**Visit note: switchboard builder, incomers and motor feeders**

The customer wants a four-pole fuse switch disconnector: one hand-worked switch that makes, breaks and isolates a circuit under load, with a blade fuse in each pole. They build indoor cabinets and fit about 20,000 a year. It is a mid-priced product, bought on price among equals but never at the expense of safety.

**Rating.** 160 A, 690 V, 50 Hz, motor duty AC-23, impulse 8 kV, to IEC 60947-3. With fuses in, it must stand a 100 kA fault; the fuses cut that off at about 17 kA peak.

**It must fit**
- NH00 fuses to IEC 60269-2: 78.5 mm long, body 54 x 30 x 48 mm, blades 6 x 15 mm.
- M8 cable lugs, 20 mm wide, at top and bottom.
- The 10 mm square shaft of their door handle: a quarter turn, clockwise for ON.
- A flat back plate, with M5 screws driven from the front.
- Room in the cabinet: 210 mm wide, 180 mm high, 150 mm deep, ready for use.

**Use**
- At most 2.5 kg, so one fitter can hold it in place.
- At most 10 N m at the handle.
- A slow or hesitant hand must not change how the contacts make or break.
- With the switch off, a fuse is dead at both ends, whichever side is fed.
- If a contact welds, the handle must not reach OFF, even at three times the normal torque.
- Fuses can be seen and probed while shielded from touch, and can't be reached while the switch is on.
- Arc gas must not blow at the operator.
- Auxiliary contacts can be added; they make after the main contacts and break before them.

**Our side.** We are a switchgear maker with a tool room, presses, moulding machines and assembly lines. Regular suppliers cover castings, forgings, turned and milled parts, powder metal, springs, extrusions, rubber, plating and print.

---

## What the brief really asks

Three load cases set the sizes.

- **Continuous:** 160 A through each pole and its fuse.
- **Fault:** 17 kA peak, which tries to blow the contacts open.
- **Welded contact:** three times the working torque on the handle, with one pole stuck.

"Dead at both ends" means a switch on each side of every fuse. Contacts that don't depend on the hand need stored energy to move them.

## Where the mechanism goes

| Choice | Taken | Alternative, and why it loses |
|---|---|---|
| Mechanism | In its own case beside the poles | In front of them: the fuse bays reach 132 mm, so 18 mm is left, and it would block the fuses |
| Breaks | Two in series at each fuse end | One: the same 18 mm gap needs twice the contact travel |
| Drive | Springs thrown over dead centre | Direct: closing speed is the hand's speed |
| Turning the corner | Bevel gears | A lever pair: over 120° it loses half its arm at each end |

A fuse body is 30 mm wide. Two 2.5 mm walls at a 36 mm pitch would leave a 31 mm bay, which is enough for it, but only 6.6 mm between the covers' ears, and the fixing screws' heads of 8.5 mm must pass there. The pitch is therefore 40 mm, which gives a 35 mm bay and 10.6 mm at the ears. Four poles and a 37 mm case make 197 mm; rod and shaft ends bring it to 205 mm.

Each pole is two mouldings joined at its middle plane. Bars, nuts and arc plates then drop into open slots, and two M5 rods clamp the stack.

## Current path and contacts

Terminals and fuse-clip tails are 20 x 2.5 mm copper: 160 / 50 = 3.2 A/mm². Two bridges side by side give 48 mm², or 3.3 A/mm². The contacts carry silver-tin oxide tips, which resist welding.

A carrier with each pair of bridges travels 10.9 mm. Of this, 1.8 mm is overtravel, so each break opens 9.1 mm and each fuse end 18.2 mm, or about 17 mm once the pins' play is taken off. A contact spring (0.7 mm wire, 6 coils, 11.3 N/mm) is preloaded by 1.1 mm. Pin play takes about 0.4 mm of the overtravel, so (1.1 + 1.4) x 11.3 = 28 N a spring, about 55 N a pair.

Splitting the current between two bridges halves their repulsion. An iron yoke over them turns part of the fault current into closing force. I estimate that they stay shut to about 19 kA.

Three steel splitters stand beside every break. Gas leaves through ports toward the back plate and through side hoods that face backward.

The fuse jaws are CuCr1Zr and stand 4.9 mm open for the 6 mm blade. Steel rings keep the grip when the copper is hot.

## Making the contacts ignore the hand

The socket turns a spindle whose crank squeezes two main springs. From OFF to dead centre each shortens by 4.1 mm. At 107 N/mm (3.2 mm wire, 4.75 coils) its force rises from 290 to 725 N. The torque peaks about 30° before dead centre: 2 x 520 N x 7.0 mm = 7.3 N m.

Gears of 16 and 12 teeth turn the spindle's 90° into 120°. The cross shaft needs only 72°, so the pinion's dog runs free for 48° between two horns of the driver.

- **Closing:** at the springs' dead centre the shaft has moved 12°, and the contacts are still 5.6 mm open. The springs do the rest.
- **Opening:** at dead centre the pole cranks have gone from 10° past their own centre to 2° before it. The contacts are still fully pressed; then the springs throw them open.

The socket leads the spindle by 30° toward ON, so the springs can outrun the hand. Toward OFF it drives at once. At ON the cranks stand 10° over centre, and the contact springs hold them there.

## When a contact welds

The carrier can't follow, and the handle stops about 26° short of OFF as drawn. I expect about 19° after play and twist.

The hand's 23 N m and the main springs' 6 N m reach the shaft as 29 x 12/16 = 22 N m. At a lever of 9.3 mm one link then pulls 2.3 kN:

- crank eye, 27 mm²: 85 MPa
- carrier eyes, 27 mm²: 85 MPa
- link eyes, 30 mm²: 77 MPa
- carrier's top bar, 43 mm² in shear: 53 MPa
- pinion's teeth: about 555 MPa, an estimate still to be tested

Glass-filled PBT breaks at about 130 MPa in tension and roughly half that in shear, so the carrier's top bar would have little margin. At 80 °C it keeps about two thirds of that, 43 MPa in shear, and the bar would break. Cranks, links and carriers are therefore moulded in PPA with 50% glass, which breaks at about 250 MPa. If it also keeps two thirds at 80 °C, that is 167 MPa in tension and 83 MPa in shear, 1.6 times the load on the bar. This leaves out the bar's bending over the yoke and the walls beside it, 39 mm² in all, which must be worked out before release; a thicker bar would need a taller pole. Its warm strength, tracking and fire class are to be checked, and it costs more. A TEST position would need lost motion that lets the handle reach OFF on a weld, so there is none.

## Reaching the fuse

Each pole has a clear cover, hinged at the foot, with two windows for a probe. At ON a link pin tips a lever whose bolt drops behind the cover's hasp. Nothing here stops switching on with a cover open; that relies on the door handle's interlock. Each pole must get a spring catch that stops the crank within its first 12°, before the main springs take over, until the shut cover pushes it clear; its room and strength are to be worked out. A lobe on the socket lifts a slide by 3 mm to work added auxiliary contacts.

## Materials and processes at 20,000 a year

That is 80,000 poles, which pays for moulds and progressive dies.

| Pieces | Material | Process | What it asks of the shape |
|---|---|---|---|
| Pole and case halves, vent caps | PA6-GF30 V0 | Injection moulding | 2.5 mm main walls, 1° draft, slots open to the seam |
| Covers | Clear PC V0 | Injection moulding | Even wall; slides for hinge slots and hasp |
| Cranks, links, carriers, lock levers | PBT-GF30 V0 for the levers; PPA-GF50 for the rest | Injection moulding | Slides for link and carrier eyes |
| Auxiliary slide | Acetal | Injection moulding | Flat, parted at its back |
| Terminals, tails, bridges, fuse rests | Copper ETP, silvered | Stamping | Inside bends of 0.8 x thickness |
| Fuse clips | CuCr1Zr, silvered | Stamping | Laser-welded to the tails, so the jaws stay hard |
| Contact tips | AgSnO2 | Pressing, sintering | Plain blocks |
| Splitters | DC01, zinc-plated | Stamping | Flat |
| Frame plates, cheeks, guides, spring seats | S355, zinc-plated | Stamping | Flat; cheeks' squares broached |
| Gears, driver | Sintered steel, hardened | Pressing, sintering | Few levels, through bores |
| Yokes | Sintered steel, soft | Pressing, sintering | One level |
| Socket | Zinc | Die casting | Draft; a slide over each lobe |
| Cross shaft, spindle | C45, zinc-plated | Sawn square bar, one end turned | Stock 8 mm section |
| Springs | Spring steel | Coiling, bending | Clear of solid |
| Labels | Polyester film | Die cutting | Rounded corners |

Bought: M5 rods, nuts, screws, dowel pins, a washer and a shaft clip.

## Order of assembly

1. Braze tips, weld clips and fuse rests to the tails, silver-plate, then spring the steel rings onto the clips.
2. In the right case half fit pinion, cross shaft, clip and driver; then the spring frame with the gear wheel, and the slide. Put two of the rods' nuts into the left case half, close the case with it and screw it shut.
3. Fill each right pole half with nuts, splitters, conductors and the crank with its carriers. Close it with the left half, which carries caps and lock lever.
4. Screw the rods into the case's nuts, thread on the poles and tighten the outer nuts.
5. Add locking screw, covers and labels, then test torque, resistance and insulation.

## Check against the brief

| Target | Verdict |
|---|---|
| 210 x 180 x 150 mm | Met: 205 x 162 x 132 mm |
| 2.5 kg | Met by estimate: 2.2 kg |
| 10 N m at the handle | Not shown yet: 7.3 N m before friction, which may add 2.7 at most; to be worked out and measured |
| NH00 fuse, M8 lug, 10 mm shaft | Met: 35 mm bay, supports 56.5 mm apart; 8.5 mm hole; 10.3 mm socket, 90° clockwise to ON |
| M5 screws from the front | Met: slotted feet lie between the poles (the case covers the last pair). An M5 cap head is 8.5 mm wide; the way to it is 10.6 mm wide at the covers' ears, and the vent hoods, which stand on one side, keep 4.7 mm from the screw's axis |
| Hand can't set contact speed | Met by geometry for touching and parting. Full opening isn't shown: with the handle held at dead centre, the springs drive each break only about 3 mm open before the 30° of play ends. Momentum must do the rest, which is to be tested, or the play must grow |
| Fuse dead at both ends | Met: about 17 mm open at each after play, where 8 kV asks for 8 mm |
| Weld keeps handle from OFF | Not shown: at 80 °C the carrier's top bar bears 53 MPa in shear and breaks at about 83 MPa, but its bending is still to be added; then to be tested warm |
| Fuses seen and probed behind a shield | Met: two windows of 9 x 6.5 mm let in a probe but not a 12 mm test finger; the labels on two covers are 26 mm high and sit below the lower window, as across the middle they would hide much of the fuse |
| Fuses out of reach at ON | Missed: the covers lock at ON only if they are shut first, and the switch can be turned on with one open |
| Gas away from operator | To be tested |
| 160 A heating, AC-23, 8 kV | To be tested; sleeves overlap 12 mm round the rods |
| 100 kA with fuses | To be tested |
| Auxiliary timing | To be tested; needs contacts that switch late in the 3 mm |
| Yearly volume | Suited to the tooling |
| Price | Not costed |

Weak spots, the first three still open:

- The fault margin, 19 against 17 kA, is small and estimated. If the bridges lift, yoke or contact springs must be stronger.
- The driver hits its stops with about 1 J, and their life has little to spare until the endurance test. If they crack, they need a buffer.
- High friction would leave the main springs little surplus when closing; the surplus is to be calculated.
- Closed poles are replaced, not repaired.

Open point, not in the model below yet:

- Release waits for the cover catch.

design.py (build123d, millimetres) builds the pieces and their assembly, and ends with product, the parts list, where each made piece names the folder of its shop programs. Its other words: bodies: what moves as one, the first standing still; joins: how the copies of a body hold; joints: a tree, each at 0 in the pose drawn; after: joints that move first; holds_by: the pair that keeps a setting, or hand, or load; stops: copies that meet at the end of a range; loops: pins that close a linkage; couples: gears, screws, belts and cables; followers: pushed along until they touch; springs: their two ends; order: each copy with the way it comes from, and how far; show: about six seconds of the product at work; stands: false if it is held, hung or bolted down; mounted: what a wall, door or bench holds; pushed: stays until it is moved on; limbs: a latch, tab or flap that bends as part of its piece; yearly: how many are made in a year; spec: the ratings, loads, sizes and flows of such a product; tools: tool points with their payload. Part 1 of 2:

FILE: design.py
"""Four-pole fuse switch disconnector, 160 A, for NH00 blade fuses."""

from functools import cache
from math import acos, asin, atan, atan2, cos, degrees, hypot, radians, sin, sqrt, tan

from build123d import *


# Pieces that lie on their side have X forward from the back plate, Y up from the cross shaft and Z to the left.
# Pieces that face the front have X to the right, Y up and Z forward from the back plate.
POLES, PITCH, HEIGHT = 4, 40, 162  # the pitch lets the heads of the fixing screws pass between the covers' ears
WALL, DRAFT, COVE = 2.5, 1, 1
SIDE, NECK = PITCH / 2, 12.7  # half widths of a pole at its middle and at its ends
FOOT, BACK, FLOOR, FRONT = 5, 10.5, 65, 105  # depths: flanks, back of the chamber, floor and rim of the fuse bay
WAIST, SHOULDER, ROOF, TOWER = 18.5, 41, 57, 77.5  # heights of the steps in a pole
TOWER_STEP, TOWER_FACE = 16.5, 24.5  # the terminal stands proud of this face, so that a lug lies on copper alone
DECK, DECK_GROOVES = 56.5, (35.5, 41.5)  # the low part of the roof, before the terminal
LAND, LAND_X, LAND_END = 59, 50, 86  # its raised part; the lower one ends short of the open cover
NOTCH_XS, NOTCH_W, NOTCH_Z = (55, 71.5, 81.5), 4, 7.3  # notches in its sides, for a terminal shroud
KEYHOLE_X, KEYHOLE_D, KEYHOLE_END = 97.5, 5.4, 84
SHAFT_X, SHAFT_SQUARE, SHAFT_CORNER, SHAFT_END_D = 36, 8, 0.5, 6.88  # square and round end
ROD_X, ROD_Y, ROD_D, ROD_LENGTH = 52.5, 36, 5, 173
TUBE_L = 12  # a tube round each rod reaches so far over the seam, for creepage
SPIGOT_Y, SPIGOT_D = 27, 6
FIXING_Y, FIXING_SLOT, FIXING_RIM, FIXING_T = 46.5, 5.5, 3, 3.5  # feet between the poles, for M5 screws from the front
EXHAUST_YS = (24, 30), (41.5, 50)  # ports from the switch chamber to the cooling pocket behind it
BULKHEAD = 55  # shuts the switch chamber over the tail
PAD = 7.8  # guides and seats begin this far from the seam
NUTS = {5: (8, 4.7), 8: (13, 6.8)}  # ISO 4032: across flats, height

# Conductors
BAR_W, BAR_T, BAR_R = 20, 2.5, 2
TERMINAL_X, TERMINAL_TOP, BOLT_Y, BOLT_HOLE = 22.5, 78.2, 70, 8.5  # for an M8 lug
BOLT_FLOOR = 8  # the pocket takes an M8 x 20, and keeps it this far from the back plate
CONTACT_Y, CONTACT_SPAN = 51, 10  # feet of the fixed contacts and the gap between them
BRIDGE_L, BRIDGE_H, BRIDGE_T, BRIDGE_RISE, BRIDGE_PITCH = 20, 6, 4, 3, 4.2  # two lie side by side
YOKE_W, YOKE_SLOT, YOKE_BACK, YOKE_LEG = 15.6, 8.6, 3.3, 4.5
TIP_L, TIP_W, TIP_T = 4, 12, 0.8
TIP_X = (CONTACT_SPAN + TIP_L) / 2
TAIL_END, PILOT_D, PILOT_Y = 30.25, 2.5, 37  # the hole locates the tail in the die and the welding jig
SPLITTER_X, SPLITTER_L, SPLITTER_T, SPLITTER_YS = 21, 9, 1.2, (42.6, 45.4, 48.2)  # a stack to each side of the bridges
VENT_X, VENT_L, VENT_H, VENT_OUT = 28.5, 11.5, 5, 2.6
VENT_FOOT, VENT_WEDGE = 2.3, 15  # the arc's gas presses the cap's foot into its seat

# Fuse clips: NH00 base to IEC 60269-2, 56.5 apart inside, 5 open for a blade of 6, which spreads them until they lie flat on it
CLIP_Y, CLIP_T, CLIP_R, CLIP_BASE = 28.25, 1.5, 1.5, 3.5
CLIP_YS = {"upper": (CLIP_Y, 46), "lower": (TAIL_END + 0.25, 52)}
JAW, JAW_LEAN, LIP, LIP_FLARE = 25, 2, 4.5, 17
JAW_END, JAW_SLOPE, JAW_ROUND = 37, (7, 18), 2  # the upper jaws narrow to this height, between these distances from their base
RING_WIRE, RING_SLOT_L, RING_SLOT_W = 1.6, 4, 2
RING_R, RING_ARC, RING_Z = {"upper": 10, "lower": 7.5}, {"upper": 304, "lower": 290}, {"upper": 20, "lower": 15}
RING_YS, RING_SLOT_AT = {"upper": (31.5, 35), "lower": (42.5, 46)}, {"upper": 10, "lower": 7.8}
REST_W, REST_T, REST_FRONT, REST_SLOT, BLADE_X = 25, TAIL_END - CLIP_Y, 98, 7, 80  # the flat wings over the lower clip
FLOOR_END = CLIP_Y - 0.25

# Pole drive
CRANK_R, LINK_L = 12.5, 15.5
TO_CENTRE, OVER_CENTRE = 62, 10  # past its dead centre the contact springs hold the crank on the ON stop
THROW = TO_CENTRE + OVER_CENTRE
PIN_D, PIN_HOLE, LINK_PIN_L, LINK_W, LINK_T, JOURNAL_D = 4, 4.12, 32, 8.6, 12.2, 14
CRANK_W, CRANK_T, CRANK_HUB, TRACK = 9.5, 5, 14.8, 4.7
CARRIER_W, CARRIER_T, CARRIER_EYE, CARRIER_SEAT, CARRIER_BAR = 20, 9, 6, 6.3, 2.4
OVERTRAVEL, BLOW = 1.8, 0.5
CONTACT_WIRE, CONTACT_COIL_D, CONTACT_SPRING_PITCH = 0.7, 4, 4.4
LINK_LEAN, LEAN_ON = (degrees(asin(CRANK_R * sin(radians(angle)) / LINK_L)) for angle in (TO_CENTRE, OVER_CENTRE))
CARRIER_Y, CARRIER_ON = (CRANK_R * cos(radians(a)) + LINK_L * cos(radians(b)) for a, b in ((TO_CENTRE, LINK_LEAN), (OVER_CENTRE, LEAN_ON)))
STROKE, CREST = CARRIER_ON - CARRIER_Y, CRANK_R + LINK_L - CARRIER_ON
CONTACT_SPRING_L = round(CONTACT_Y - 2 * TIP_T - BRIDGE_RISE - BRIDGE_H + OVERTRAVEL - CARRIER_ON - CARRIER_SEAT, 2)
BRIDGE_AT = CARRIER_SEAT + CONTACT_SPRING_L  # above the carrier's pin
BRIDGE_Y, YOKE_AT = CARRIER_Y + BRIDGE_AT, BRIDGE_AT + BRIDGE_H

# Cover lock
LEVER_X, LEVER_Y, LEVER_HUB, LEVER_POST, LEVER_T, LEVER_Z = 62.8, 33.2, 9, 4, 5, SIDE - WALL - 0.3
LEVER_LIFT, BOLT_X, BOLT_L, BOLT_H, BOLT_TOP = 2.2, 99.4, 3.6, 3, SHOULDER - WALL - 0.3
HASP_Y, HASP_T, HASP_Z, HASP_W, HASP_TIP, HASP_BARB = 28.3, 2.4, 7, 4, 95.8, 3.2

# Cover
COVER_RIM, COVER_FACE, COVER_WALL = FRONT + 0.3, 130.5, 2
COVER_W, COVER_END_W, COVER_END = PITCH - 0.4, 26.4, 58.5
PIVOT_X, PIVOT_Y, PIVOT_D, PIVOT_FLATS, COVER_OPEN = 97, 52.5, 4.5, 2.8, 118
EAR_R, EAR_T, EAR_TO, EAR_SLOT = 5.2, 1.8, 117, 2.4  # the slot snaps over the pivot's flats
LATCH_W, LATCH_T, LATCH_Y, LATCH_TIP = 14, 2.4, ROOF - WALL - 0.3, 99
BARB_X, BARB, LEAD_IN, LET_GO = 102.4, 1.1, 25, 62
BARB_CREST = BARB_X - BARB / tan(radians(LET_GO))
PROBE_Y, PROBE_W, PROBE_H = 24, 9, 6.5  # windows over the fuse's lugs

# Mechanism case
CASE_SIDE, CASE_TOP, CASE_FACE = 18.5, 58, 79
SLIDE_TO = 96  # the pins that core the case's front reach this far
CASE_AT = (POLES - 1) * PITCH + SIDE + CASE_SIDE
CASE_SCREWS, SCREW_SEAT = [(11.5, 32), (11.5, -32), (42, 46.5), (42, -46.5)], 3
SOCKET_FACE, SOCKET_SQUARE, SOCKET_DEPTH, SOCKET_R = 98, 10.3, 15, 8.3  # for a 10 mm square operating shaft
FLANGE_D, FLANGE_FACE = 20, 84
LOCK_Y, LOCK_Z, LOCK_TILT, LOCK_OUT, LOCK_BOSS = -9.3, 96, 25, 4, 9
LOCK_D, LOCK_L, LOCK_DEPTH = 4, 10, 11  # the screw's length and its hole
PADLOCK_X, PADLOCK_D = 12.8, 6  # the locking pin of a handle, which is sold apart, goes through this hole and bars the socket's lobe at OFF
LEDGE_FACE, LEDGE_SIDE, LEDGE_YS = 87, 16, (45.5, 54)  # the upper ledge for auxiliary contacts
SILL_FACE, SILL_YS = 85, (19, 31.5)  # the lower one
CATCH_X, CATCH_W, CATCH_TOP, HOOK_W, HOOK_TIP = 9.9, 8.6, 52, 4, 49.3  # a hook hangs in each of the ledge's two openings

# Snap mechanism
# It has OFF and ON only, and no TEST position, so that a welded contact keeps the handle from OFF
TURN, MODULE, PRESSURE, BACKLASH, WHEEL_TEETH, PINION_TEETH = 90, 1.75, 25, 0.2, 16, 12
RATIO = WHEEL_TEETH / PINION_TEETH
FREE_PLAY, DOG_PLAY = TURN * RATIO - THROW, 0.2
PLAY = 30  # the socket leads the spindle so far toward ON, which lets the springs outrun the hand; toward OFF it drives at once
RETURN_R, RETURN_WIRE, RETURN_PITCH, RETURN_ARC, RETURN_BEND, RETURN_LEGS, RETURN_HUB = 7.9, 1, 1.1, 1010, 1.5, (4.5, 1.6), 13.8
STOP_LUG, STOP_R = 24, 11.4  # two lugs of the socket run in notches of the front frame plate
LOBE_R, LOBE_NOSE = 12.3, 2.7  # a lobe backs each lug; the left one lifts the auxiliary slide as the main contacts shut
AUX_T, AUX_W, AUX_STEM, AUX_FOOT, AUX_RISE = 2, 30.2, 17.6, FLANGE_D / 2, 3
AUX_WIRE, AUX_COIL_D, AUX_SPRING_L = 0.35, 3.5, 10
AUX_SEAT, AUX_HEADROOM, AUX_NOTCH_YS = CASE_TOP - WALL - AUX_SPRING_L, 0.8, (33.5, 43.5)
DOG, DOG_ROOT, DOG_L, HORN, HORN_FILLET = 24, 9.5, 5, 30, 1.5
DRIVER_R, DRIVER_HUB, DRIVER_Z, DRIVER_T, RIM_GAP = 17, 15.4, 5, 10.8, 0.8
PLATE_T, PLATE_W, PLATE_END, PLATE_BULGE, PLATE_XS = 2, 22, 55.15, 15.5, (53, 72)
RIB_YS = 24, CASE_TOP - WALL - 2
TOGGLE_X, TOGGLE_R, TOGGLE_PIN_L, TOGGLE_T, SEAT_Y = 63.5, 11, 16, 2.5, 43
WHEEL_D, WHEEL_TOE, WHEEL_WEB, WHEEL_BACK = 31.2, 8, 14.7, PLATE_XS[0] - 0.1 - SHAFT_X
PINION_BORE, PINION_HUB, PINION_LAND = 7, 14.6, 0.3
PINION_FACE, PINION_TOE, PINION_BACK = 0.4 - DRIVER_Z, 10, CASE_SIDE - WALL - 0.2
SPINDLE_BACK, SPINDLE_STEP, SPINDLE_FRONT, STUB_D, BEARING_D = 48, 78.6, 80.6, 6, 16
SCREW_D, SCREW_L, HEAD_D, HEAD_H = 4, 8, 7.6, 2.2  # ISO 7380
WASHER_D, WASHER_T = 12, 1  # ISO 7093
TAP_DRILL, TAP_DEPTH, DRILL_DEPTH = 3.3, 9.5, 11.5
CHEEK_R, CHEEK_EYE, CHEEK_SQUARE, GUIDE_W, GUIDE_SHOULDER = 8.5, 4.6, SHAFT_SQUARE + 0.18, 9, 5.5
SEAT_W, SEAT_T, SEAT_TAB, SEAT_HOLE = 20, 2.5, 4, 4.9
MAIN_WIRE, MAIN_COIL_D = 3.2, 16
STOP_PIN_D, OVERRUN = 3, 0.8  # the main springs can stretch so much further, and take up the play of the drive
TOGGLE_OFF = TOGGLE_R * sin(radians(TURN / 2))
STRUT_L, STRUT_LEAN = hypot(TOGGLE_OFF, SEAT_Y - TOGGLE_OFF), degrees(atan2(TOGGLE_OFF, SEAT_Y - TOGGLE_OFF))
STOP_PIN_AT = STRUT_L + (SEAT_T + STOP_PIN_D) / 2 + OVERRUN
MAIN_SPRING_L, GUIDE_L = STRUT_L - GUIDE_SHOULDER - SEAT_T / 2, STOP_PIN_AT - 0.3
CHEEK_ZS = (TOGGLE_X - 1.5 * TOGGLE_T - 0.15, TOGGLE_X + 0.5 * TOGGLE_T + 0.15)
HUB_BACK, AUX_Z = CHEEK_ZS[1] + TOGGLE_T + 0.1, PLATE_XS[1] + PLATE_T + 0.1
RETURN_FROM = 90 + TURN / 2 + degrees(asin(((PIN_D + RETURN_WIRE) / 2 - RETURN_BEND) / TOGGLE_R))  # its leg lies on a crank pin
SHAFT_STEP, SHAFT_LEFT, SHAFT_RIGHT = DRIVER_Z - 0.2, CASE_AT + 14, -CASE_SIDE - 2.5
GROOVE_D, GROOVE_W, GROOVE_Z = 6, 0.8, -CASE_SIDE - 0.9  # for a DIN 6799 clip

LABEL_T = 0.2
LABELS = {  # width, height, holes (x, y, d)
    "Warning": (22, 26, []), "Notice": (22, 26, []), "Rating": (40, 34, [(3, 0, 8)]), "Code": (7, 18, []), "Name": (33, 26, [])}

UP = (Align.CENTER, Align.CENTER, Align.MIN)
FACING = Plane((0, 0, 0), x_dir=(0, 0, -1), z_dir=(1, 0, 0))  # the front-facing frame, within the frame on its side
LOBE_TOP = Plane((0, 0, AUX_Z + AUX_T + 0.3), z_dir=(-0.03, 0, 1))  # of the left lobe, drafted for a slide


def span(x0, x1, y0, y1, mode=Mode.ADD):
    """A rectangle between four sizes."""
    Polygon((x0, y0), (x1, y0), (x1, y1), (x0, y1), align=None, mode=mode)


def twin(x0, x1, y0, y1, mode=Mode.ADD):
    """The same, above and below the middle."""
    span(x0, x1, y0, y1, mode)
    span(x0, x1, -y1, -y0, mode)


def both(x, y):
    return Locations((x, y), (x, -y))


def polar(r, angle):
    return r * cos(radians(angle)), r * sin(radians(angle))


def sector(r0, r1, a0, a1, mode=Mode.ADD):
    """Part of a ring, between two angles."""
    corners = polar(r1, a1), polar(r0, a1), polar(r0, a0), polar(r1, a0)
    rim = Edge.make_three_point_arc(corners[-1], polar(r1, (a0 + a1) / 2), corners[0])
    add(Face(Wire([rim, *map(Edge.make_line, corners, corners[1:])])), mode=mode)


def flare(amount, lean=DRAFT, mode=Mode.ADD):
    """Extrudes the last sketch along Z so that it widens: a rib seen from its crest, a pocket from its floor."""
    for block in extrude(amount=amount, mode=Mode.PRIVATE).solids():
        crest = block.faces().filter_by(Plane.XY).sort_by(Axis.Z)[0 if amount > 0 else -1]
        sides = block.faces().filter_by(lambda f: abs(f.normal_at().Z) < 0.5)
        add(block.draft(sides, Plane(crest.center(), z_dir=(0, 0, amount)), -lean), mode=mode)


def post(d, z0, z1, lean=DRAFT, mode=Mode.ADD):
    """A round boss or cored hole that has the diameter d at z0 and narrows toward z1."""
    with Locations(Plane((0, 0, z0), z_dir=(0, 0, z1 - z0))):
        Cone(d / 2, d / 2 - abs(z1 - z0) * tan(radians(lean)), abs(z1 - z0), align=UP, mode=mode)


def pocket(x0, x1, half, depth):
    """The room in a half shell, rounded where its walls meet its floor."""
    with BuildPart() as room:
        with BuildSketch():
            span(x0, x1, -half, half)
        extrude(amount=depth, taper=DRAFT)
        fillet(room.edges().group_by(Axis.Z)[-1], COVE)
    return room.part


@cache
def pole_body():
    """The outside of a left pole half, solid."""
    with BuildPart() as body:
        with BuildSketch() as flank:
            span(FOOT, FRONT, -SHOULDER, SHOULDER)
            span(FOOT, BACK, -WAIST, WAIST, Mode.SUBTRACT)
            Polygon((72, -5), (100, -5), (FRONT, -9), (FRONT, 9), (100, 5), (72, 5), align=None, mode=Mode.SUBTRACT)
            fillet(flank.vertices().filter_by(lambda v: abs(v.Y) < WAIST and v.X < FRONT), 1.5)
        extrude(amount=SIDE, taper=DRAFT)
        with BuildSketch() as neck:
            twin(0, FRONT, WAIST, ROOF)
            twin(0, TOWER_STEP, ROOF, TOWER)
            twin(TOWER_STEP, TOWER_FACE, ROOF, HEIGHT / 2)
            twin(85, FRONT, SHOULDER, 47, Mode.SUBTRACT)  # air slots
            twin(TOWER_FACE, LAND_X, DECK, ROOF, Mode.SUBTRACT)
            twin(LAND_X, LAND_END, ROOF, LAND)
            span(LAND_END, FRONT, ROOF, LAND)
            fillet(neck.vertices().filter_by(lambda v: v.Y < 0.5 - ROOF and v.X > PIVOT_X), 3.5)
            fillet(neck.vertices().filter_by(lambda v: abs(v.Y) > HEIGHT / 2 - 1), 0.8)
        extrude(amount=NECK, taper=DRAFT)
        with BuildSketch(Plane.XY.offset(NOTCH_Z)):
            for x in NOTCH_XS:
                twin(x - NOTCH_W / 2, x + NOTCH_W / 2, DECK, LAND + 1)
        flare(NECK, mode=Mode.SUBTRACT)
        with BuildSketch(Plane.YZ):  # chamfers of the towers
            with Locations((TOWER, NECK), (-TOWER, NECK)):
                Rectangle(3.6, 3.6, rotation=45)
        extrude(amount=TOWER_STEP - 0.5, mode=Mode.SUBTRACT)
        with BuildSketch(Plane.XY.offset(NECK)):  # grooves of the towers and below the front notch, dimples
            for x in (4.5, 11):
                twin(x, x + 2.5, SHOULDER + 1, TOWER)
            twin(NOTCH_XS[-1] - 1.5, NOTCH_XS[-1] + 1.5, DECK - 3, DECK)
            with both(69, 47):
                Circle(2)
        extrude(amount=-1, mode=Mode.SUBTRACT)
        with Locations((69.5, 15), (69.5, -15)):
            post(8, SIDE, SIDE - 1.2, 15, Mode.SUBTRACT)
        with BuildSketch(Plane.XY.offset(NECK)):  # pivots: held out level, the cover snaps on over the flats of the lower one
            with both(PIVOT_X, PIVOT_Y):
                Circle(PIVOT_D / 2)
                Rectangle(PIVOT_D + 1, PIVOT_FLATS, mode=Mode.INTERSECT)
        extrude(amount=EAR_T + 0.3)
    return body.part


def pole_room():
    """Wide between the flanks, narrow in the necks, and open to the front."""
    return pocket(BACK + WALL, FRONT + 5, SHOULDER - WALL, SIDE - WALL) + pocket(BACK + WALL, FRONT + 5, ROOF - WALL, NECK - WALL)


def pole_envelope():
    """A left half with all its room."""
    return pole_body() + split(pole_room(), Plane((FRONT, 0, 0), z_dir=(1, 0, tan(radians(DRAFT)))), Keep.BOTTOM)


@cache
def pole_shell():
    """What both halves share."""
    inner, face, lane, mouth = ROOF - WALL, TERMINAL_X + BAR_T, CARRIER_T / 2 + 0.2, SPLITTER_X - SPLITTER_L
    with BuildPart() as ribs:
        with BuildSketch(Plane.XY.offset(PAD)):
            for x in (SHAFT_X - lane - 2, SHAFT_X + lane):  # guides of the carrier
                twin(x, x + 2, 15.2, CONTACT_Y - 0.1)
            twin(SHAFT_X + lane, FLOOR - 4, CONTACT_Y - 2.1, CONTACT_Y - 0.1)  # seats of the tail
            twin(SHAFT_X + lane, SHAFT_X + 9, CONTACT_Y + BAR_T + 0.1, inner + 1)
            twin(FLOOR + 0.2, FLOOR + 2.2, SHOULDER - 2, inner + 1)
            twin(face + BAR_R + 0.2, SHAFT_X - lane, CONTACT_Y + BAR_T + 0.1, inner + 1)  # seats of the terminal
            twin(TERMINAL_X - 2.1, TERMINAL_X - 0.1, CONTACT_Y - 1, inner + 1)
            twin(BACK + 1, SHAFT_X - mouth + 1.6, SHOULDER - WALL + 0.1, CONTACT_Y - 0.1)  # combs for the splitters
            twin(SHAFT_X + mouth - 1.6, FLOOR - 4, SHOULDER - WALL + 0.1, CONTACT_Y - 0.1)
            for x in (SHAFT_X - SPLITTER_X, SHAFT_X + mouth):
                for y in SPLITTER_YS:
                    twin(x - 0.2, x + SPLITTER_L + 0.2, y - SPLITTER_T / 2 - 0.1, y + SPLITTER_T / 2 + 0.1, Mode.SUBTRACT)
        flare(SIDE - PAD - 2)
        with BuildSketch(Plane.XY.offset(NECK - WALL)):  # bearing, and the track of the link's outer pin
            with Locations((SHAFT_X, 0)):
                Circle(JOURNAL_D / 2 + WALL)
            twin(SHAFT_X - lane - 1, SHAFT_X + lane + 1, 15.2, SHOULDER - 2)
            twin(SHAFT_X - TRACK / 2, SHAFT_X + TRACK / 2, 15, SHOULDER, Mode.SUBTRACT)
        flare(SIDE - NECK + 1)
        with both(ROD_X, ROD_Y):  # tubes round the tie rods
            post(10.2, 0, SIDE - 1, -DRAFT / 2)
        add(pole_body(), mode=Mode.INTERSECT)
    with BuildPart() as room:
        with BuildSketch():  # switch chamber and fuse bay, the floor between them
            span(BACK, FRONT + 1, -ROOF, ROOF)
            span(FLOOR - WALL, FLOOR, -FLOOR_END, FLOOR_END, Mode.SUBTRACT)
            twin(FLOOR - BAR_T - 2.7, FLOOR - BAR_T - 0.2, CLIP_Y - 3, CONTACT_Y - BAR_R - 0.2, Mode.SUBTRACT)
            twin(FLOOR - BAR_T - 1, FLOOR - 1, CLIP_Y - 3, FLOOR_END, Mode.SUBTRACT)
            span(FLOOR - 2 * WALL, FLOOR - 1, -23, -17, Mode.SUBTRACT)  # shuts the floor's slot against arc gas
            twin(BULKHEAD, BULKHEAD + WALL, CONTACT_Y + BAR_T + 0.2, ROOF, Mode.SUBTRACT)
        extrude(amount=SIDE, taper=DRAFT)
        add(pole_room(), mode=Mode.INTERSECT)
        roots = room.edges().filter_by_position(Axis.Z, SIDE - WALL - 0.1, SIDE).filter_by_position(Axis.X, FLOOR - WALL - 1, FLOOR + 1)
        fillet(roots.sort_by(SortBy.LENGTH)[-2:], COVE)
    with BuildPart() as shell:
        add(pole_body())
        add(room.part, mode=Mode.SUBTRACT)
        with BuildSketch():
            twin(FOOT + WALL, BACK, WAIST + WALL, SHOULDER - WALL)
        extrude(amount=SIDE - WALL, taper=DRAFT, mode=Mode.SUBTRACT)
        with BuildSketch():  # the terminal's seat, room for its bolt, cored pockets, the slot in the floor
            twin(TERMINAL_X - 0.25, face + 0.5, inner - 1.5, TERMINAL_TOP + 0.25)
            twin(face, face + BAR_R, inner - 1.5, inner)
            twin(BOLT_FLOOR, TERMINAL_X, BOLT_Y - 4.8, BOLT_Y + 4.8)
            twin(WALL, BOLT_FLOOR - WALL, BOLT_Y - 4.8, BOLT_Y + 4.8)
            twin(TERMINAL_X - NUTS[8][1], TERMINAL_X - 0.25, BOLT_Y - 1, BOLT_Y + 1, Mode.SUBTRACT)  # centres the nut
            twin(WALL, TERMINAL_X - WALL, ROOF, 61.5)
            twin(WALL, BACK, WAIST + WALL, inner)
            span(FLOOR - 3, FLOOR + 1, -21, -19)
            twin(BULKHEAD + 2 * WALL, FLOOR - 0.5, inner - 1.5, LAND - WALL)
            span(LAND_END, BARB_X + 0.2, inner - 1.5, LAND - WALL)  # the cover's barb catches in this one
        extrude(amount=NECK - WALL, taper=DRAFT, mode=Mode.SUBTRACT)
        with BuildSketch():  # the lands are cored between their notches
            twin(LAND_X + WALL, BULKHEAD, inner - 0.5, LAND - WALL)
            twin(BULKHEAD + WALL, LAND_END - WALL, inner - 0.5, LAND - WALL)
            span(LAND_END - WALL, LAND_END + 1, inner - 0.5, LAND - WALL)
        extrude(amount=NOTCH_Z - WALL, taper=DRAFT, mode=Mode.SUBTRACT)
        with BuildSketch():  # a nick in the seam
            twin(57, 61, LAND - 1, LAND + 1)
        extrude(amount=0.8, taper=DRAFT, mode=Mode.SUBTRACT)
        with BuildSketch():  # pocket of the M8 nut, grooves in the roof
            twin(TERMINAL_X - NUTS[8][1] - 0.25, TERMINAL_X, BOLT_Y - 6.7, BOLT_Y + 6.7)
            for x in DECK_GROOVES:
                twin(x - 1.5, x + 1.5, DECK - 0.7, DECK + 1)
            for y0, y1 in EXHAUST_YS:  # arc gas passes the splitters, cools in the pocket and leaves between the feet
                twin(BACK - 1, BACK + WALL + 1, y0, y1)
            twin(WALL + 1, BACK - 1, WAIST - 1, WAIST + WALL + 1)
        extrude(amount=7.7, taper=DRAFT, mode=Mode.SUBTRACT)
        add(ribs.part)
        with Locations((SHAFT_X, 0)):
            post(JOURNAL_D + 0.5, PAD, SIDE, DRAFT / 2, Mode.SUBTRACT)
        with BuildSketch(Plane.XZ):  # keyholes for a test probe
            with Locations((KEYHOLE_X, 0)):
                Circle(KEYHOLE_D / 2)
            span(KEYHOLE_END, KEYHOLE_X, -1, 1)
        extrude(amount=LAND + 1, both=True, mode=Mode.SUBTRACT)
    return shell.part


def make_pole_left():
    with BuildPart() as half:
        add(pole_shell())
        with both(ROD_X, ROD_Y):
            post(8, 0, -TUBE_L, DRAFT / 2)
            post(ROD_D + 0.8, -TUBE_L, SIDE, DRAFT / 2, Mode.SUBTRACT)
        with both(SHAFT_X, SPIGOT_Y):
            post(SPIGOT_D + 0.2, SIDE, SIDE - 1.4, 5, Mode.SUBTRACT)
        with BuildSketch(Plane.XY.offset(NECK)):  # arc vents
            twin(VENT_X, VENT_X + VENT_L, SHOULDER, SHOULDER + VENT_H)
        flare(PAD - NECK, VENT_WEDGE, Mode.SUBTRACT)
        with BuildSketch():  # room for the lock lever, and its post
            span(SHAFT_X - CARRIER_T / 2, SHAFT_X + 9, 12, 35)
            span(FLOOR - 6, FLOOR - WALL, 23, SHOULDER - WALL)
            span(FLOOR - 6, FLOOR, FLOOR_END, SHOULDER - WALL)
        extrude(amount=SIDE - WALL, taper=DRAFT, mode=Mode.SUBTRACT)
        with Locations((LEVER_X, LEVER_Y)):
            post(LEVER_POST, SIDE - WALL, BAR_W / 2 + 0.4, DRAFT / 2)
    return half.part


def make_pole_right():
    with BuildPart() as half:
        add(pole_shell().mirror(Plane.XY))
        with both(ROD_X, ROD_Y):
            post(8.2, 0, -TUBE_L - 0.3, DRAFT / 2, Mode.SUBTRACT)
            post(ROD_D + 0.5, -TUBE_L - 0.3, -SIDE, DRAFT / 2, Mode.SUBTRACT)
        with both(SHAFT_X, SPIGOT_Y):
            post(SPIGOT_D, -SIDE, -SIDE - 1.2, 5)
        with BuildSketch(Plane.XY.offset(1.5 - NECK)):  # slotted feet, which the next pole closes
            twin(0.2, FIXING_T + 0.2, FIXING_Y - FIXING_SLOT / 2 - FIXING_RIM, FIXING_Y + FIXING_SLOT / 2 + FIXING_RIM)
        extrude(amount=2 * NECK - PITCH - 1.2, taper=DRAFT / 2)
        with BuildSketch(Plane.YZ):
            with Locations((FIXING_Y, -SIDE), (-FIXING_Y, -SIDE)):
                Circle(FIXING_SLOT / 2)
                Polygon((-FIXING_SLOT / 2, 0), (-FIXING_SLOT / 2 - 0.1, -8), (FIXING_SLOT / 2 + 0.1, -8), (FIXING_SLOT / 2, 0), align=None)
        extrude(amount=FOOT - 0.5, mode=Mode.SUBTRACT)
    return half.part


def vent_cap_body():
    with BuildPart() as body:
        with BuildSketch(Plane.XY.offset(VENT_FOOT)):
            span(0, VENT_L, -VENT_H / 2, VENT_H / 2)
        flare(-VENT_FOOT, VENT_WEDGE)
        extrude(body.faces().sort_by(Axis.Z)[-1], amount=VENT_OUT, taper=3)
        chamfer(body.edges().group_by(Axis.Z)[-1], 0.6)
    return body.part


def make_vent_cap():
    """A hood that turns the arc's gas toward the back plate."""
    with BuildPart() as cap:
        add(vent_cap_body())
        with BuildSketch():
            span(-1, VENT_L - 1.2, 1 - VENT_H / 2, VENT_H / 2 - 1)
        extrude(amount=WALL + VENT_OUT - 1.4, taper=DRAFT, mode=Mode.SUBTRACT)
    return cap.part


def bar(*path):
    """A copper bar, bent along its middle line."""
    with BuildPart() as strip:
        with BuildSketch():
            with BuildLine():
                FilletPolyline(*path, radius=BAR_R + BAR_T / 2)
            trace(line_width=BAR_T)
        extrude(amount=BAR_W / 2, both=True)
    return strip.part


def make_terminal():
    x, y = TERMINAL_X + BAR_T / 2, CONTACT_Y + BAR_T / 2
    with BuildPart() as terminal:
        add(bar((x, TERMINAL_TOP), (x, y), (SHAFT_X - CONTACT_SPAN / 2, y)))
        with Locations(FACING), Locations((0, BOLT_Y, TERMINAL_X + BAR_T)):
            Hole(BOLT_HOLE / 2)
    return terminal.part


def make_tail():
    """Carries the fuse clip, and ends in the second fixed contact."""
    x, y = FLOOR - BAR_T / 2, CONTACT_Y + BAR_T / 2
    with BuildPart() as tail:
        add(bar((x, TAIL_END), (x, y), (SHAFT_X + CONTACT_SPAN / 2, y)))
        with Locations(FACING), Locations((0, PILOT_Y, FLOOR)):
            Hole(PILOT_D / 2)
    return tail.part


def make_clip(end):
    bend, (inner, outer) = CLIP_R + CLIP_T / 2, CLIP_YS[end]
    heel = Vector(CLIP_BASE / 2 + bend * tan(radians(45 + JAW_LEAN / 2)), CLIP_T / 2)
    up = Vector(polar(1, 90 + JAW_LEAN))
    knee = heel + up * JAW
    jaw = Plane((heel.X, 0, heel.Y), x_dir=(0, 1, 0), z_dir=(up.Y, 0, -up.X))
    with BuildPart() as clip:
        with BuildSketch(Plane.XZ.offset(-outer)):
            with BuildLine():
                FilletPolyline((0, CLIP_T / 2), heel, knee, knee + Vector(polar(LIP, 90 + JAW_LEAN - LIP_FLARE)), radius=bend)
            trace(line_width=CLIP_T)
        extrude(amount=outer - inner)
        with BuildSketch(jaw):
            if end == "upper":
                Polygon((outer, JAW_SLOPE[0]), (outer + 1, 2 * JAW), (JAW_END, 2 * JAW), (JAW_END, JAW_SLOPE[1]), align=None)
                fillet(vertices().group_by(Axis.X)[0], JAW_ROUND)
            with Locations(*[(y, RING_SLOT_AT[end]) for y in RING_YS[end]]):
                SlotOverall(RING_SLOT_L, RING_SLOT_W, rotation=90)
        extrude(amount=2 * CLIP_T, both=True, mode=Mode.SUBTRACT)
        mirror(about=Plane.YZ)
    return clip.part


def make_rest():
    """Stands in a slot of the bay's floor. Its wings bear the fuse's end plate, and the slot between them guides the blade."""
    side = [(BAR_W / 2, FLOOR - BAR_T), (BAR_W / 2, FLOOR + 2), (REST_W / 2, FLOOR + 8), (REST_W / 2, REST_FRONT),
            (REST_SLOT / 2 + 1.5, REST_FRONT), (REST_SLOT / 2, REST_FRONT - 4), (REST_SLOT / 2, BLADE_X)]
    with BuildPart() as rest:
        with BuildSketch():
            Polygon(*side, *[(-x, y) for x, y in reversed(side)], align=None)
            fillet(vertices(), 1)
        extrude(amount=REST_T)
    return rest.part


def make_ring(end):
    """Runs through both jaws and presses them together; its tips are drawn a few tenths into them."""
    with BuildPart() as ring:
        with BuildSketch(Plane.XZ):
            with Locations((RING_R[end], 0)):
                Circle(RING_WIRE / 2)
        revolve(revolution_arc=RING_ARC[end])
    return ring.part


def make_splitter():
    with BuildPart() as plate:
        with BuildSketch():
            span(0, SPLITTER_L, -BAR_W / 2, BAR_W / 2)
            Polygon((SPLITTER_L, -6), (SPLITTER_L, 6), (SPLITTER_L - 3.5, 0), align=None, mode=Mode.SUBTRACT)
            fillet(vertices(), 0.8)
        extrude(amount=SPLITTER_T)
    return plate.part


def make_crank():
    """Sleeves the cross shaft through one pole; its arms lie along X."""
    with BuildPart() as crank:
        with BuildSketch():
            SlotCenterToCenter(2 * CRANK_R, CRANK_W)
            side = [(-CRANK_R, CRANK_W / 2), (0, JOURNAL_D / 2), (CRANK_R, CRANK_W / 2)]  # the arms widen toward the hub
            Polygon(*[(-x, y) for x, y in side], *[(x, -y) for x, y in side], align=None)
        extrude(amount=CRANK_T / 2, both=True, taper=DRAFT)
        for sign in (1, -1):
            post(CRANK_HUB, 0, sign * CARRIER_W / 2, DRAFT / 2)
            post(JOURNAL_D + 0.1, 0, sign * (SIDE - 0.4), DRAFT / 2)
        for sign in (1, -1):
            with BuildSketch():
                RectangleRounded(SHAFT_SQUARE + 0.15, SHAFT_SQUARE + 0.15, SHAFT_CORNER)
            flare(sign * 2 * SIDE, 0.6, Mode.SUBTRACT)
        with GridLocations(2 * CRANK_R, 1, 2, 1):
            Hole(PIN_HOLE / 2)
    return crank.part


def link_eyes():
    with BuildPart() as eyes:
        with BuildSketch(Plane.XZ):
            with Locations((0, 0), (LINK_L, 0)):
                Circle(PIN_HOLE / 2)
        extrude(amount=LINK_T, both=True)
    return eyes.part


def make_link():
    """Two sides and a web: it straddles the crank's arm and lies between the carrier's legs, so each pin is in double shear."""
    with BuildPart() as link:
        with BuildSketch():
            twin(-LINK_W, LINK_L + LINK_W, CRANK_T / 2 + 0.2, LINK_T / 2)
            span(LINK_L / 2 + 0.5, LINK_L / 2 + 3.5, -LINK_T / 2, LINK_T / 2)
        extrude(amount=LINK_W / 2 + 1, both=True, taper=DRAFT)
        with BuildSketch(Plane.XZ):
            SlotCenterPoint((LINK_L / 2, 0), (LINK_L, 0), LINK_W)
        extrude(amount=LINK_T, both=True, mode=Mode.INTERSECT)
        add(link_eyes(), mode=Mode.SUBTRACT)
    return link.part


def make_yoke():
    """Soft iron over the bridges. A short-circuit current draws them into its slot, and so onto the fixed contacts."""
    with BuildPart() as yoke:
        with BuildSketch():
            span(-YOKE_W / 2, YOKE_W / 2, YOKE_AT - YOKE_LEG, YOKE_AT + YOKE_BACK)
            fillet(vertices(), 0.8)
            span(-YOKE_SLOT / 2, YOKE_SLOT / 2, 0, YOKE_AT, Mode.SUBTRACT)
        extrude(amount=CARRIER_T / 2, both=True)
    return yoke.part


def carrier_eyes():
    """Oval, so that the link's side thrust goes to the pin's track; on opening the pin takes a run, and its blow breaks a light weld."""
    with BuildPart() as eyes:
        with BuildSketch(Plane.YZ):
            SlotOverall(TRACK + BLOW, PIN_D + BLOW, rotation=90)
        extrude(amount=CARRIER_W, both=True)
    return eyes.part


def make_carrier():
    """A cage for two bridges and their springs, moulded over the yoke; it faces the front, with the link's pin at the origin."""
    ledge = YOKE_AT - YOKE_LEG
    with BuildPart() as carrier:
        with BuildSketch():
            span(-CARRIER_W / 2, CARRIER_W / 2, -CARRIER_EYE, YOKE_AT + YOKE_BACK + CARRIER_BAR)
            span(-LINK_T / 2 - 0.2, LINK_T / 2 + 0.2, -CARRIER_T, (LINK_W + BLOW) / 2 + 0.15, Mode.SUBTRACT)
            fillet(vertices(), 0.6)
        extrude(amount=CARRIER_T / 2, both=True, taper=DRAFT)
        for sign in (1, -1):
            with BuildSketch():
                span(0.5 - YOKE_W / 2, YOKE_W / 2 - 0.5, CARRIER_SEAT, ledge - 2)
                span(-YOKE_SLOT / 2 - 0.3, YOKE_SLOT / 2 + 0.3, CARRIER_SEAT, YOKE_AT + 1)
                fillet(vertices().filter_by(lambda v: abs(v.X) > YOKE_SLOT / 2 + 1), 0.8)
            flare(sign * CARRIER_T, 0.6, Mode.SUBTRACT)
        add(make_yoke(), mode=Mode.SUBTRACT)
        with Locations(Plane.XZ), GridLocations(CONTACT_SPRING_PITCH, 1, 2, 1):  # pegs for the springs
            post(CONTACT_COIL_D - 2 * CONTACT_WIRE - 0.2, 1 - CARRIER_SEAT, -CARRIER_SEAT - 1.2)
        add(carrier_eyes(), mode=Mode.SUBTRACT)
    return carrier.part


def make_bridge():
    """Its horns carry the tips and straddle the yoke; the notch below seats its spring."""
    with BuildPart() as bridge:
        with BuildSketch():
            span(-BRIDGE_L / 2, BRIDGE_L / 2, -0.6, BRIDGE_H + BRIDGE_RISE)
            fillet(vertices().group_by(Axis.Y)[0], 2)
            fillet(vertices().group_by(Axis.Y)[-1], 1)
            span(-CARRIER_T / 2 - 0.2, CARRIER_T / 2 + 0.2, BRIDGE_H, 2 * BRIDGE_H, Mode.SUBTRACT)
            span(-CONTACT_COIL_D / 2 - 0.2, CONTACT_COIL_D / 2 + 0.2, -1, 0, Mode.SUBTRACT)
        extrude(amount=BRIDGE_T / 2, both=True)
    return bridge.part


def make_tip(width):
    """Silver and tin oxide, which the arc of making and breaking does not weld."""
    with BuildPart() as tip:
        with BuildSketch():
            RectangleRounded(TIP_L, width, 0.5)
        extrude(amount=TIP_T)
    return tip.part


def make_lever():
    """Locks the cover. Near ON the upper link's pin lifts its jaw, which lowers its bolt behind the cover's hasp;
    near OFF the pin runs down the ramp below the jaw and raises the bolt again."""
    jaw, toe = CARRIER_ON + PIN_D / 2 - LEVER_LIFT, CARRIER_Y - PIN_D / 2 - 0.3
    with BuildPart() as lever:
        with BuildSketch(Plane.XY.offset(LEVER_Z)):
            Polygon((33.5, jaw + 4), (33.5, jaw), (40, jaw), (40, toe + 3), (37, toe), (37, toe - 1), (41.5, toe - 1), (44.5, 23), (57.5, 24.5),
                    (LEVER_X, 30), (BOLT_X + BOLT_L, BOLT_TOP - 4), (BOLT_X + BOLT_L, BOLT_TOP - 0.5), (LEVER_X, 36), (56, 29), (47, 29), (42, jaw + 4), align=None)
            with Locations((LEVER_X, LEVER_Y)):
                Circle(LEVER_HUB / 2)
        extrude(amount=-LEVER_T, taper=DRAFT)
        with BuildSketch(Plane.XY.offset(LEVER_Z - 1)):
            span(BOLT_X, BOLT_X + BOLT_L - 0.1, BOLT_TOP - BOLT_H - 0.2, BOLT_TOP - 0.7)
        extrude(amount=HASP_Z - LEVER_Z, taper=DRAFT / 2)
        with Locations((LEVER_X, LEVER_Y)):
            post(LEVER_HUB - 1, LEVER_Z, BAR_W / 2 + 0.3)
            Hole(LEVER_POST / 2 + 0.1)
    return lever.part


def coil(outer, wire, length):
    with BuildPart() as spring:
        Cylinder(outer / 2, length, align=UP)
        Hole(outer / 2 - wire)
    return spring.part


def make_contact_spring():
    return coil(CONTACT_COIL_D, CONTACT_WIRE, CONTACT_SPRING_L)


def make_main_spring():
    return coil(MAIN_COIL_D, MAIN_WIRE, MAIN_SPRING_L)


def make_slide_spring():
    return coil(AUX_COIL_D, AUX_WIRE, AUX_SPRING_L)


def make_return_spring():
    """Turns the socket back against the spindle: one leg lies on a crank pin, the other in a slot of the socket's hub."""
    with BuildPart() as spring:
        with BuildLine() as wire:
            turns = Helix(RETURN_PITCH, RETURN_PITCH * RETURN_ARC / 360, RETURN_R, lefthand=True)
            for end, way, leg in zip((0, 1), (-1, 1), RETURN_LEGS):
                bend = JernArc(turns @ end, Vector((turns % end).X, (turns % end).Y) * way, RETURN_BEND, -90)
                Line(bend @ 1, bend @ 1 + (bend % 1) * leg)
        with BuildSketch(Plane(wire.wire() @ 0, z_dir=wire.wire() % 0)):
            Circle(RETURN_WIRE / 2)
        sweep(path=wire.wire())
    return spring.part


def cover_outline(inset, corner):
    with BuildSketch() as outline:
        Rectangle(COVER_W - 2 * inset, 2 * (SHOULDER - inset))
        Rectangle(COVER_END_W - 2 * inset, 2 * (COVER_END - inset))
        fillet(outline.vertices(), corner)
    return outline.sketch


def cover_room():
    with BuildPart() as room:
        with BuildSketch(Plane.XY.offset(COVER_RIM)):
            add(cover_outline(COVER_WALL, COVE + 0.6))
        extrude(amount=COVER_FACE - COVER_WALL - COVER_RIM, taper=DRAFT)
        fillet(room.edges().group_by(Axis.Z)[-1], COVE)
    return room.part


def latch_window():
    """The passage over the latch, from the front to the crest of its barb."""
    with BuildPart() as window:
        with BuildSketch(Plane.XY.offset(BARB_CREST)):
            span(-LATCH_W / 2 - 0.4, LATCH_W / 2 + 0.4, LATCH_Y, COVER_END - COVER_WALL + 0.1)
        flare(COVER_FACE - BARB_CREST + 1, 0.6)
    return window.part


def ear_slots():
    with BuildPart() as slots:
        with BuildSketch(Plane.YZ):
            with Locations((-PIVOT_Y, PIVOT_X)):
                Circle(PIVOT_D / 2 + 0.15)
                span(-2 * EAR_R, 0, -EAR_SLOT / 2, EAR_SLOT / 2)
                Polygon((-2 * EAR_R, -EAR_SLOT), (0, 0), (-2 * EAR_R, EAR_SLOT), align=None)  # lead-in
        extrude(amount=SIDE, both=True)
    return slots.part


def hasp_notch():
    """Room for the lock lever's bolt, between the cover's rim and the barb of its hasp."""
    with BuildPart() as notch:
        with BuildSketch(Plane.YZ.offset(0.2 - HASP_Z)):
            span(HASP_Y + HASP_T, HASP_Y + HASP_T + 2 * HASP_BARB, BOLT_X - 0.4, COVER_RIM + 1)
        extrude(amount=-SIDE, taper=-DRAFT)
        split(bisect_by=Plane.XY.offset(COVER_RIM), keep=Keep.BOTTOM)
    return notch.part


def make_cover():
    rim, roof = Plane.XY.offset(COVER_RIM), ROOF - WALL
    with BuildPart() as ears:
        with BuildSketch(rim):
            with Locations((NECK + 0.2 + EAR_T / 2, -PIVOT_Y), (-NECK - 0.2 - EAR_T / 2, -PIVOT_Y)):
                Rectangle(EAR_T, 2 * EAR_R)
        extrude(amount=PIVOT_X - EAR_R - COVER_RIM, taper=0.6)
        chamfer(ears.edges().filter_by(Axis.X).group_by(Axis.Z)[0], 2.5)
        add(ear_slots(), mode=Mode.SUBTRACT)
        with BuildSketch(rim):  # their roots lie on the side walls
            with Locations((0, -PIVOT_Y)):
                Rectangle(2 * (NECK + 0.2 + EAR_T), 2 * EAR_R)
        extrude(amount=EAR_TO - COVER_RIM, taper=DRAFT)
    with BuildPart() as hasp:  # a shelf on the left wall carries it
        with BuildSketch(rim):
            span(1 - COVER_W / 2, -HASP_Z, HASP_Y, HASP_Y + HASP_T)
            span(-HASP_Z - HASP_T, -HASP_Z, HASP_Y, HASP_Y + HASP_T + HASP_BARB)
        flare(COVER_FACE - COVER_RIM - 1, 0.5)
        with BuildSketch(rim):
            span(-HASP_Z - HASP_W, -HASP_Z, HASP_Y, HASP_Y + HASP_T)
            span(-HASP_Z - HASP_T, -HASP_Z, HASP_Y, HASP_Y + HASP_T + HASP_BARB)
        extrude(amount=HASP_TIP - COVER_RIM, taper=0.5)
        add(hasp_notch(), mode=Mode.SUBTRACT)
    with BuildPart() as cover:
        with BuildSketch(rim):
            add(cover_outline(0, 0.8))
        extrude(amount=COVER_FACE - COVER_RIM, taper=DRAFT)
        chamfer(cover.edges().group_by(Axis.Z)[-1], 0.3)
        for rise, reach in ((0.8, 6), (0.4, 13)):  # steps on the top
            with BuildSketch(rim):
                span(1 - COVER_END_W / 2, COVER_END_W / 2 - 1, COVER_END - 1, COVER_END + rise)
            extrude(amount=reach, taper=DRAFT)
        with BuildSketch(Plane.XY.offset(COVER_FACE - 0.5)):  # finger ribs
            with Locations((0, 39), (0, 33.3)):
                Rectangle(COVER_W - 1.6, 2.4)
        extrude(amount=2, taper=10)
        add(ears.part)
        add(cover_room(), mode=Mode.SUBTRACT)
        add(hasp.part)
        fillet(cover.edges(Select.NEW).filter_by(lambda e: e.length > 15), 0.8)
        with BuildSketch(Plane.XY.offset(COVER_FACE - COVER_WALL)):  # the latch
            span(-LATCH_W / 2, LATCH_W / 2, LATCH_Y - LATCH_T - 0.3, LATCH_Y + 0.4)
        extrude(amount=LATCH_TIP + COVER_WALL - COVER_FACE, taper=0.6)
        add(latch_window(), mode=Mode.SUBTRACT)
        with BuildSketch(Plane.YZ):  # its barb, with a ramp each way: a pull on the finger ribs opens the cover
            Polygon((roof - BARB, LATCH_TIP), (roof, LATCH_TIP), (roof + BARB, LATCH_TIP + BARB / tan(radians(LEAD_IN))),
                    (roof + BARB, BARB_CREST), (roof - BARB, 2 * BARB_X - BARB_CREST), align=None)
        extrude(amount=LATCH_W / 2 - 1, both=True)
        with Locations((0, PROBE_Y, COVER_FACE), (0, -PROBE_Y, COVER_FACE)):
            Box(PROBE_W, PROBE_H, 3 * COVER_WALL, mode=Mode.SUBTRACT)
    return cover.part


def holder(inset):
    """The ledges on the case that take auxiliary contacts."""
    span(CASE_FACE - 4, LEDGE_FACE - inset, LEDGE_YS[0] + inset, LEDGE_YS[1] - inset)
    span(CASE_FACE - 4, SILL_FACE - inset, SILL_YS[0] + inset, SILL_YS[1] - inset * 0.6)


@cache
def case_body():
    """The outside of a left case half, solid."""
    with BuildPart() as body:
        with BuildSketch() as outline:
            span(0, CASE_FACE, -CASE_TOP, CASE_TOP)
            fillet(outline.vertices(), 1.2)
        extrude(amount=CASE_SIDE, taper=DRAFT)
        with BuildSketch():
            holder(0)
        extrude(amount=LEDGE_SIDE, taper=DRAFT)
        with BuildSketch():  # the upper ledge ends in an ear
            span(LEDGE_FACE - WALL, LEDGE_FACE, LEDGE_YS[1] - 4, LEDGE_YS[1])
        extrude(amount=CASE_SIDE - 1, taper=DRAFT)
        with BuildSketch():
            span(CASE_FACE - 4, LEDGE_FACE, LEDGE_YS[0], CASE_TOP)
        extrude(amount=5, taper=DRAFT)
        with BuildSketch():
            span(CASE_FACE - 4, SILL_FACE, SILL_YS[0] - 3, SILL_YS[0] + 1)
        extrude(amount=7.5, taper=DRAFT)
        with BuildSketch():
            span(37.2, 38, CASE_TOP - 0.6, CASE_TOP + 1)
        extrude(amount=CASE_SIDE, taper=-DRAFT, mode=Mode.SUBTRACT)
    return body.part


def case_slots():
    """Openings in the front for the plungers and catches of auxiliary contacts."""
    through, notch = CASE_FACE - WALL - 0.6, SILL_FACE - WALL - 0.5
    with BuildPart() as slots:
        with BuildSketch(FACING.offset(through)):
            with Locations((-7.7, 38.3), (-12.5, 38.3)):
                RectangleRounded(3.4, 10.6, 1)
            with Locations((-CATCH_X, 0)):
                span(-CATCH_W / 2, CATCH_W / 2, LEDGE_YS[0] - 0.3, CATCH_TOP)
                span(-HOOK_W / 2, HOOK_W / 2, HOOK_TIP, CATCH_TOP, Mode.SUBTRACT)
        extrude(amount=SLIDE_TO - through, taper=-DRAFT)
        with BuildSketch(FACING.offset(notch)):
            span(-13, -8.8, SILL_YS[1] - 2.6, SILL_YS[1] + 0.5)
        extrude(amount=SLIDE_TO - notch, taper=-DRAFT)
    return slots.part

@cache
def case_shell():
    """What both halves share."""
    inner = CASE_TOP - WALL
    with BuildPart() as room:
        with BuildSketch():
            span(WALL, CASE_FACE - WALL, -inner, inner)
            twin(0, FIXING_T + 0.5 + WALL, SHOULDER - 3.5, inner, Mode.SUBTRACT)  # corners beside the last pole's feet
        extrude(amount=CASE_SIDE - WALL, taper=DRAFT)
        fillet(room.edges().group_by(Axis.Z)[-1], COVE)
    with BuildPart() as shell:
        add(case_body())
        add(room.part, mode=Mode.SUBTRACT)
        with BuildSketch():
            holder(WALL)
            span(SILL_FACE - 1, SILL_FACE + 1, 23.5, 26)
        extrude(amount=LEDGE_SIDE - 2.2, taper=DRAFT, mode=Mode.SUBTRACT)
        with BuildSketch():  # seat of the slide's spring
            span(AUX_Z, AUX_Z + AUX_COIL_D + 0.2, AUX_SEAT - 0.5, inner)
        extrude(amount=AUX_COIL_D / 2 + 0.2, taper=DRAFT, mode=Mode.SUBTRACT)
        with BuildSketch():  # field of the dial
            span(CASE_FACE - 0.4, CASE_FACE + 1, -25.5, 10)
        extrude(amount=CASE_SIDE - 1.5, taper=DRAFT, mode=Mode.SUBTRACT)
        with BuildSketch():
            span(CASE_FACE - 4, LEDGE_FACE - WALL, 50, inner - 0.6)
            for x in (27, 36):  # dimples in the top
                span(x - 1.8, x + 1.8, CASE_TOP - 0.8, CASE_TOP + 1)
        extrude(amount=WALL, taper=DRAFT, mode=Mode.SUBTRACT)
        with BuildSketch(Plane.XY.offset(PLATE_W / 2 - 2)):  # slotted ribs for the frame plates
            for x, lip in zip(PLATE_XS, (2, 3)):  # the front ones run into the wall
                for y in RIB_YS:
                    twin(x - 2, x + PLATE_T + lip, y, y + WALL)
        flare(CASE_SIDE - PLATE_W / 2 + 0.5)
        lips = shell.edges().filter_by(Axis.Y).filter_by(lambda e: abs(e.center().X - TOGGLE_X) < MAIN_COIL_D / 2 and abs(e.center().Y) < SEAT_Y)
        chamfer(lips.group_by(Axis.Z)[0], 1.2)  # clear of the main springs
        with BuildSketch(Plane.XY.offset(PLATE_W / 2 + 0.1)):
            for x in PLATE_XS:
                span(x - 0.1, x + PLATE_T + 0.1, -PLATE_END - 0.1, PLATE_END + 0.1)
        extrude(amount=-2.5, mode=Mode.SUBTRACT)
        with Locations(FACING), Locations((0, 0, CASE_FACE)):
            Hole(FLANGE_D / 2 + 0.2, WALL + 1)
        add(case_slots(), mode=Mode.SUBTRACT)
    return shell.part


def make_case_left():
    stop = 180 + THROW / 2 + (DOG + FREE_PLAY) / 2 + DOG_PLAY + HORN
    with BuildPart() as half:
        add(case_shell())
        with Locations(*CASE_SCREWS):
            post(7.4, 0, CASE_SIDE - 2, -DRAFT)
            post(2.9, 0, CASE_SIDE - WALL, DRAFT / 2, Mode.SUBTRACT)
        with BuildSketch(Plane.XY.offset(PLATE_W / 2 + 0.6)):  # pockets of the tie rods' nuts
            with both(ROD_X, ROD_Y):
                RegularPolygon(NUTS[5][0] / 2 + 1.8, 6, major_radius=False)
                RegularPolygon(NUTS[5][0] / 2 + 0.2, 6, major_radius=False, mode=Mode.SUBTRACT)
        flare(5)
        with BuildSketch(Plane((SHAFT_X, 0, DRIVER_Z + 2))):  # the driver's OFF and ON stops; a rim round its horns ties them against the blow
            sector(1, DRIVER_R + RIM_GAP + WALL, 180, stop + 20)
            Circle(DRIVER_R + RIM_GAP, mode=Mode.SUBTRACT)
            sector(DOG_ROOT, DRIVER_R + WALL, stop, stop + 20)
            mirror(about=Plane.XZ)
        flare(CASE_SIDE - DRIVER_Z - 4, 0.6)
        fillet(half.edges(Select.NEW).filter_by(lambda e: e.length > DRIVER_R), RIM_GAP)
        with Locations((SHAFT_X, 0)):
            Hole(DRIVER_HUB / 2 + 0.1)
        with both(ROD_X, ROD_Y):
            Hole(ROD_D / 2 + 0.25)
        with both(SHAFT_X, SPIGOT_Y):
            post(SPIGOT_D + 0.2, CASE_SIDE, CASE_SIDE - 1.4, 5, Mode.SUBTRACT)
        with BuildSketch():  # window in the top
            span(10, 22, CASE_TOP - WALL - 1, CASE_TOP + 1)
        extrude(amount=2, taper=DRAFT, mode=Mode.SUBTRACT)
        with BuildSketch():  # the back corners are set in for the last pole's feet
            twin(-1, FIXING_T + 0.3, SHOULDER - 1, CASE_TOP + 1)
        extrude(amount=CASE_SIDE, taper=-DRAFT, mode=Mode.SUBTRACT)
    return half.part


def padlock_hole():
    """It opens into the socket's bore."""
    through = CASE_FACE - WALL - 1.5
    with BuildPart() as hole:
        with BuildSketch(FACING.offset(through)):
            with Locations((PADLOCK_X, 0)):
                Circle(PADLOCK_D / 2)
            span(FLANGE_D / 2 - 1, PADLOCK_X, -2, 2)
        extrude(amount=SLIDE_TO - through, taper=-DRAFT)
    return hole.part
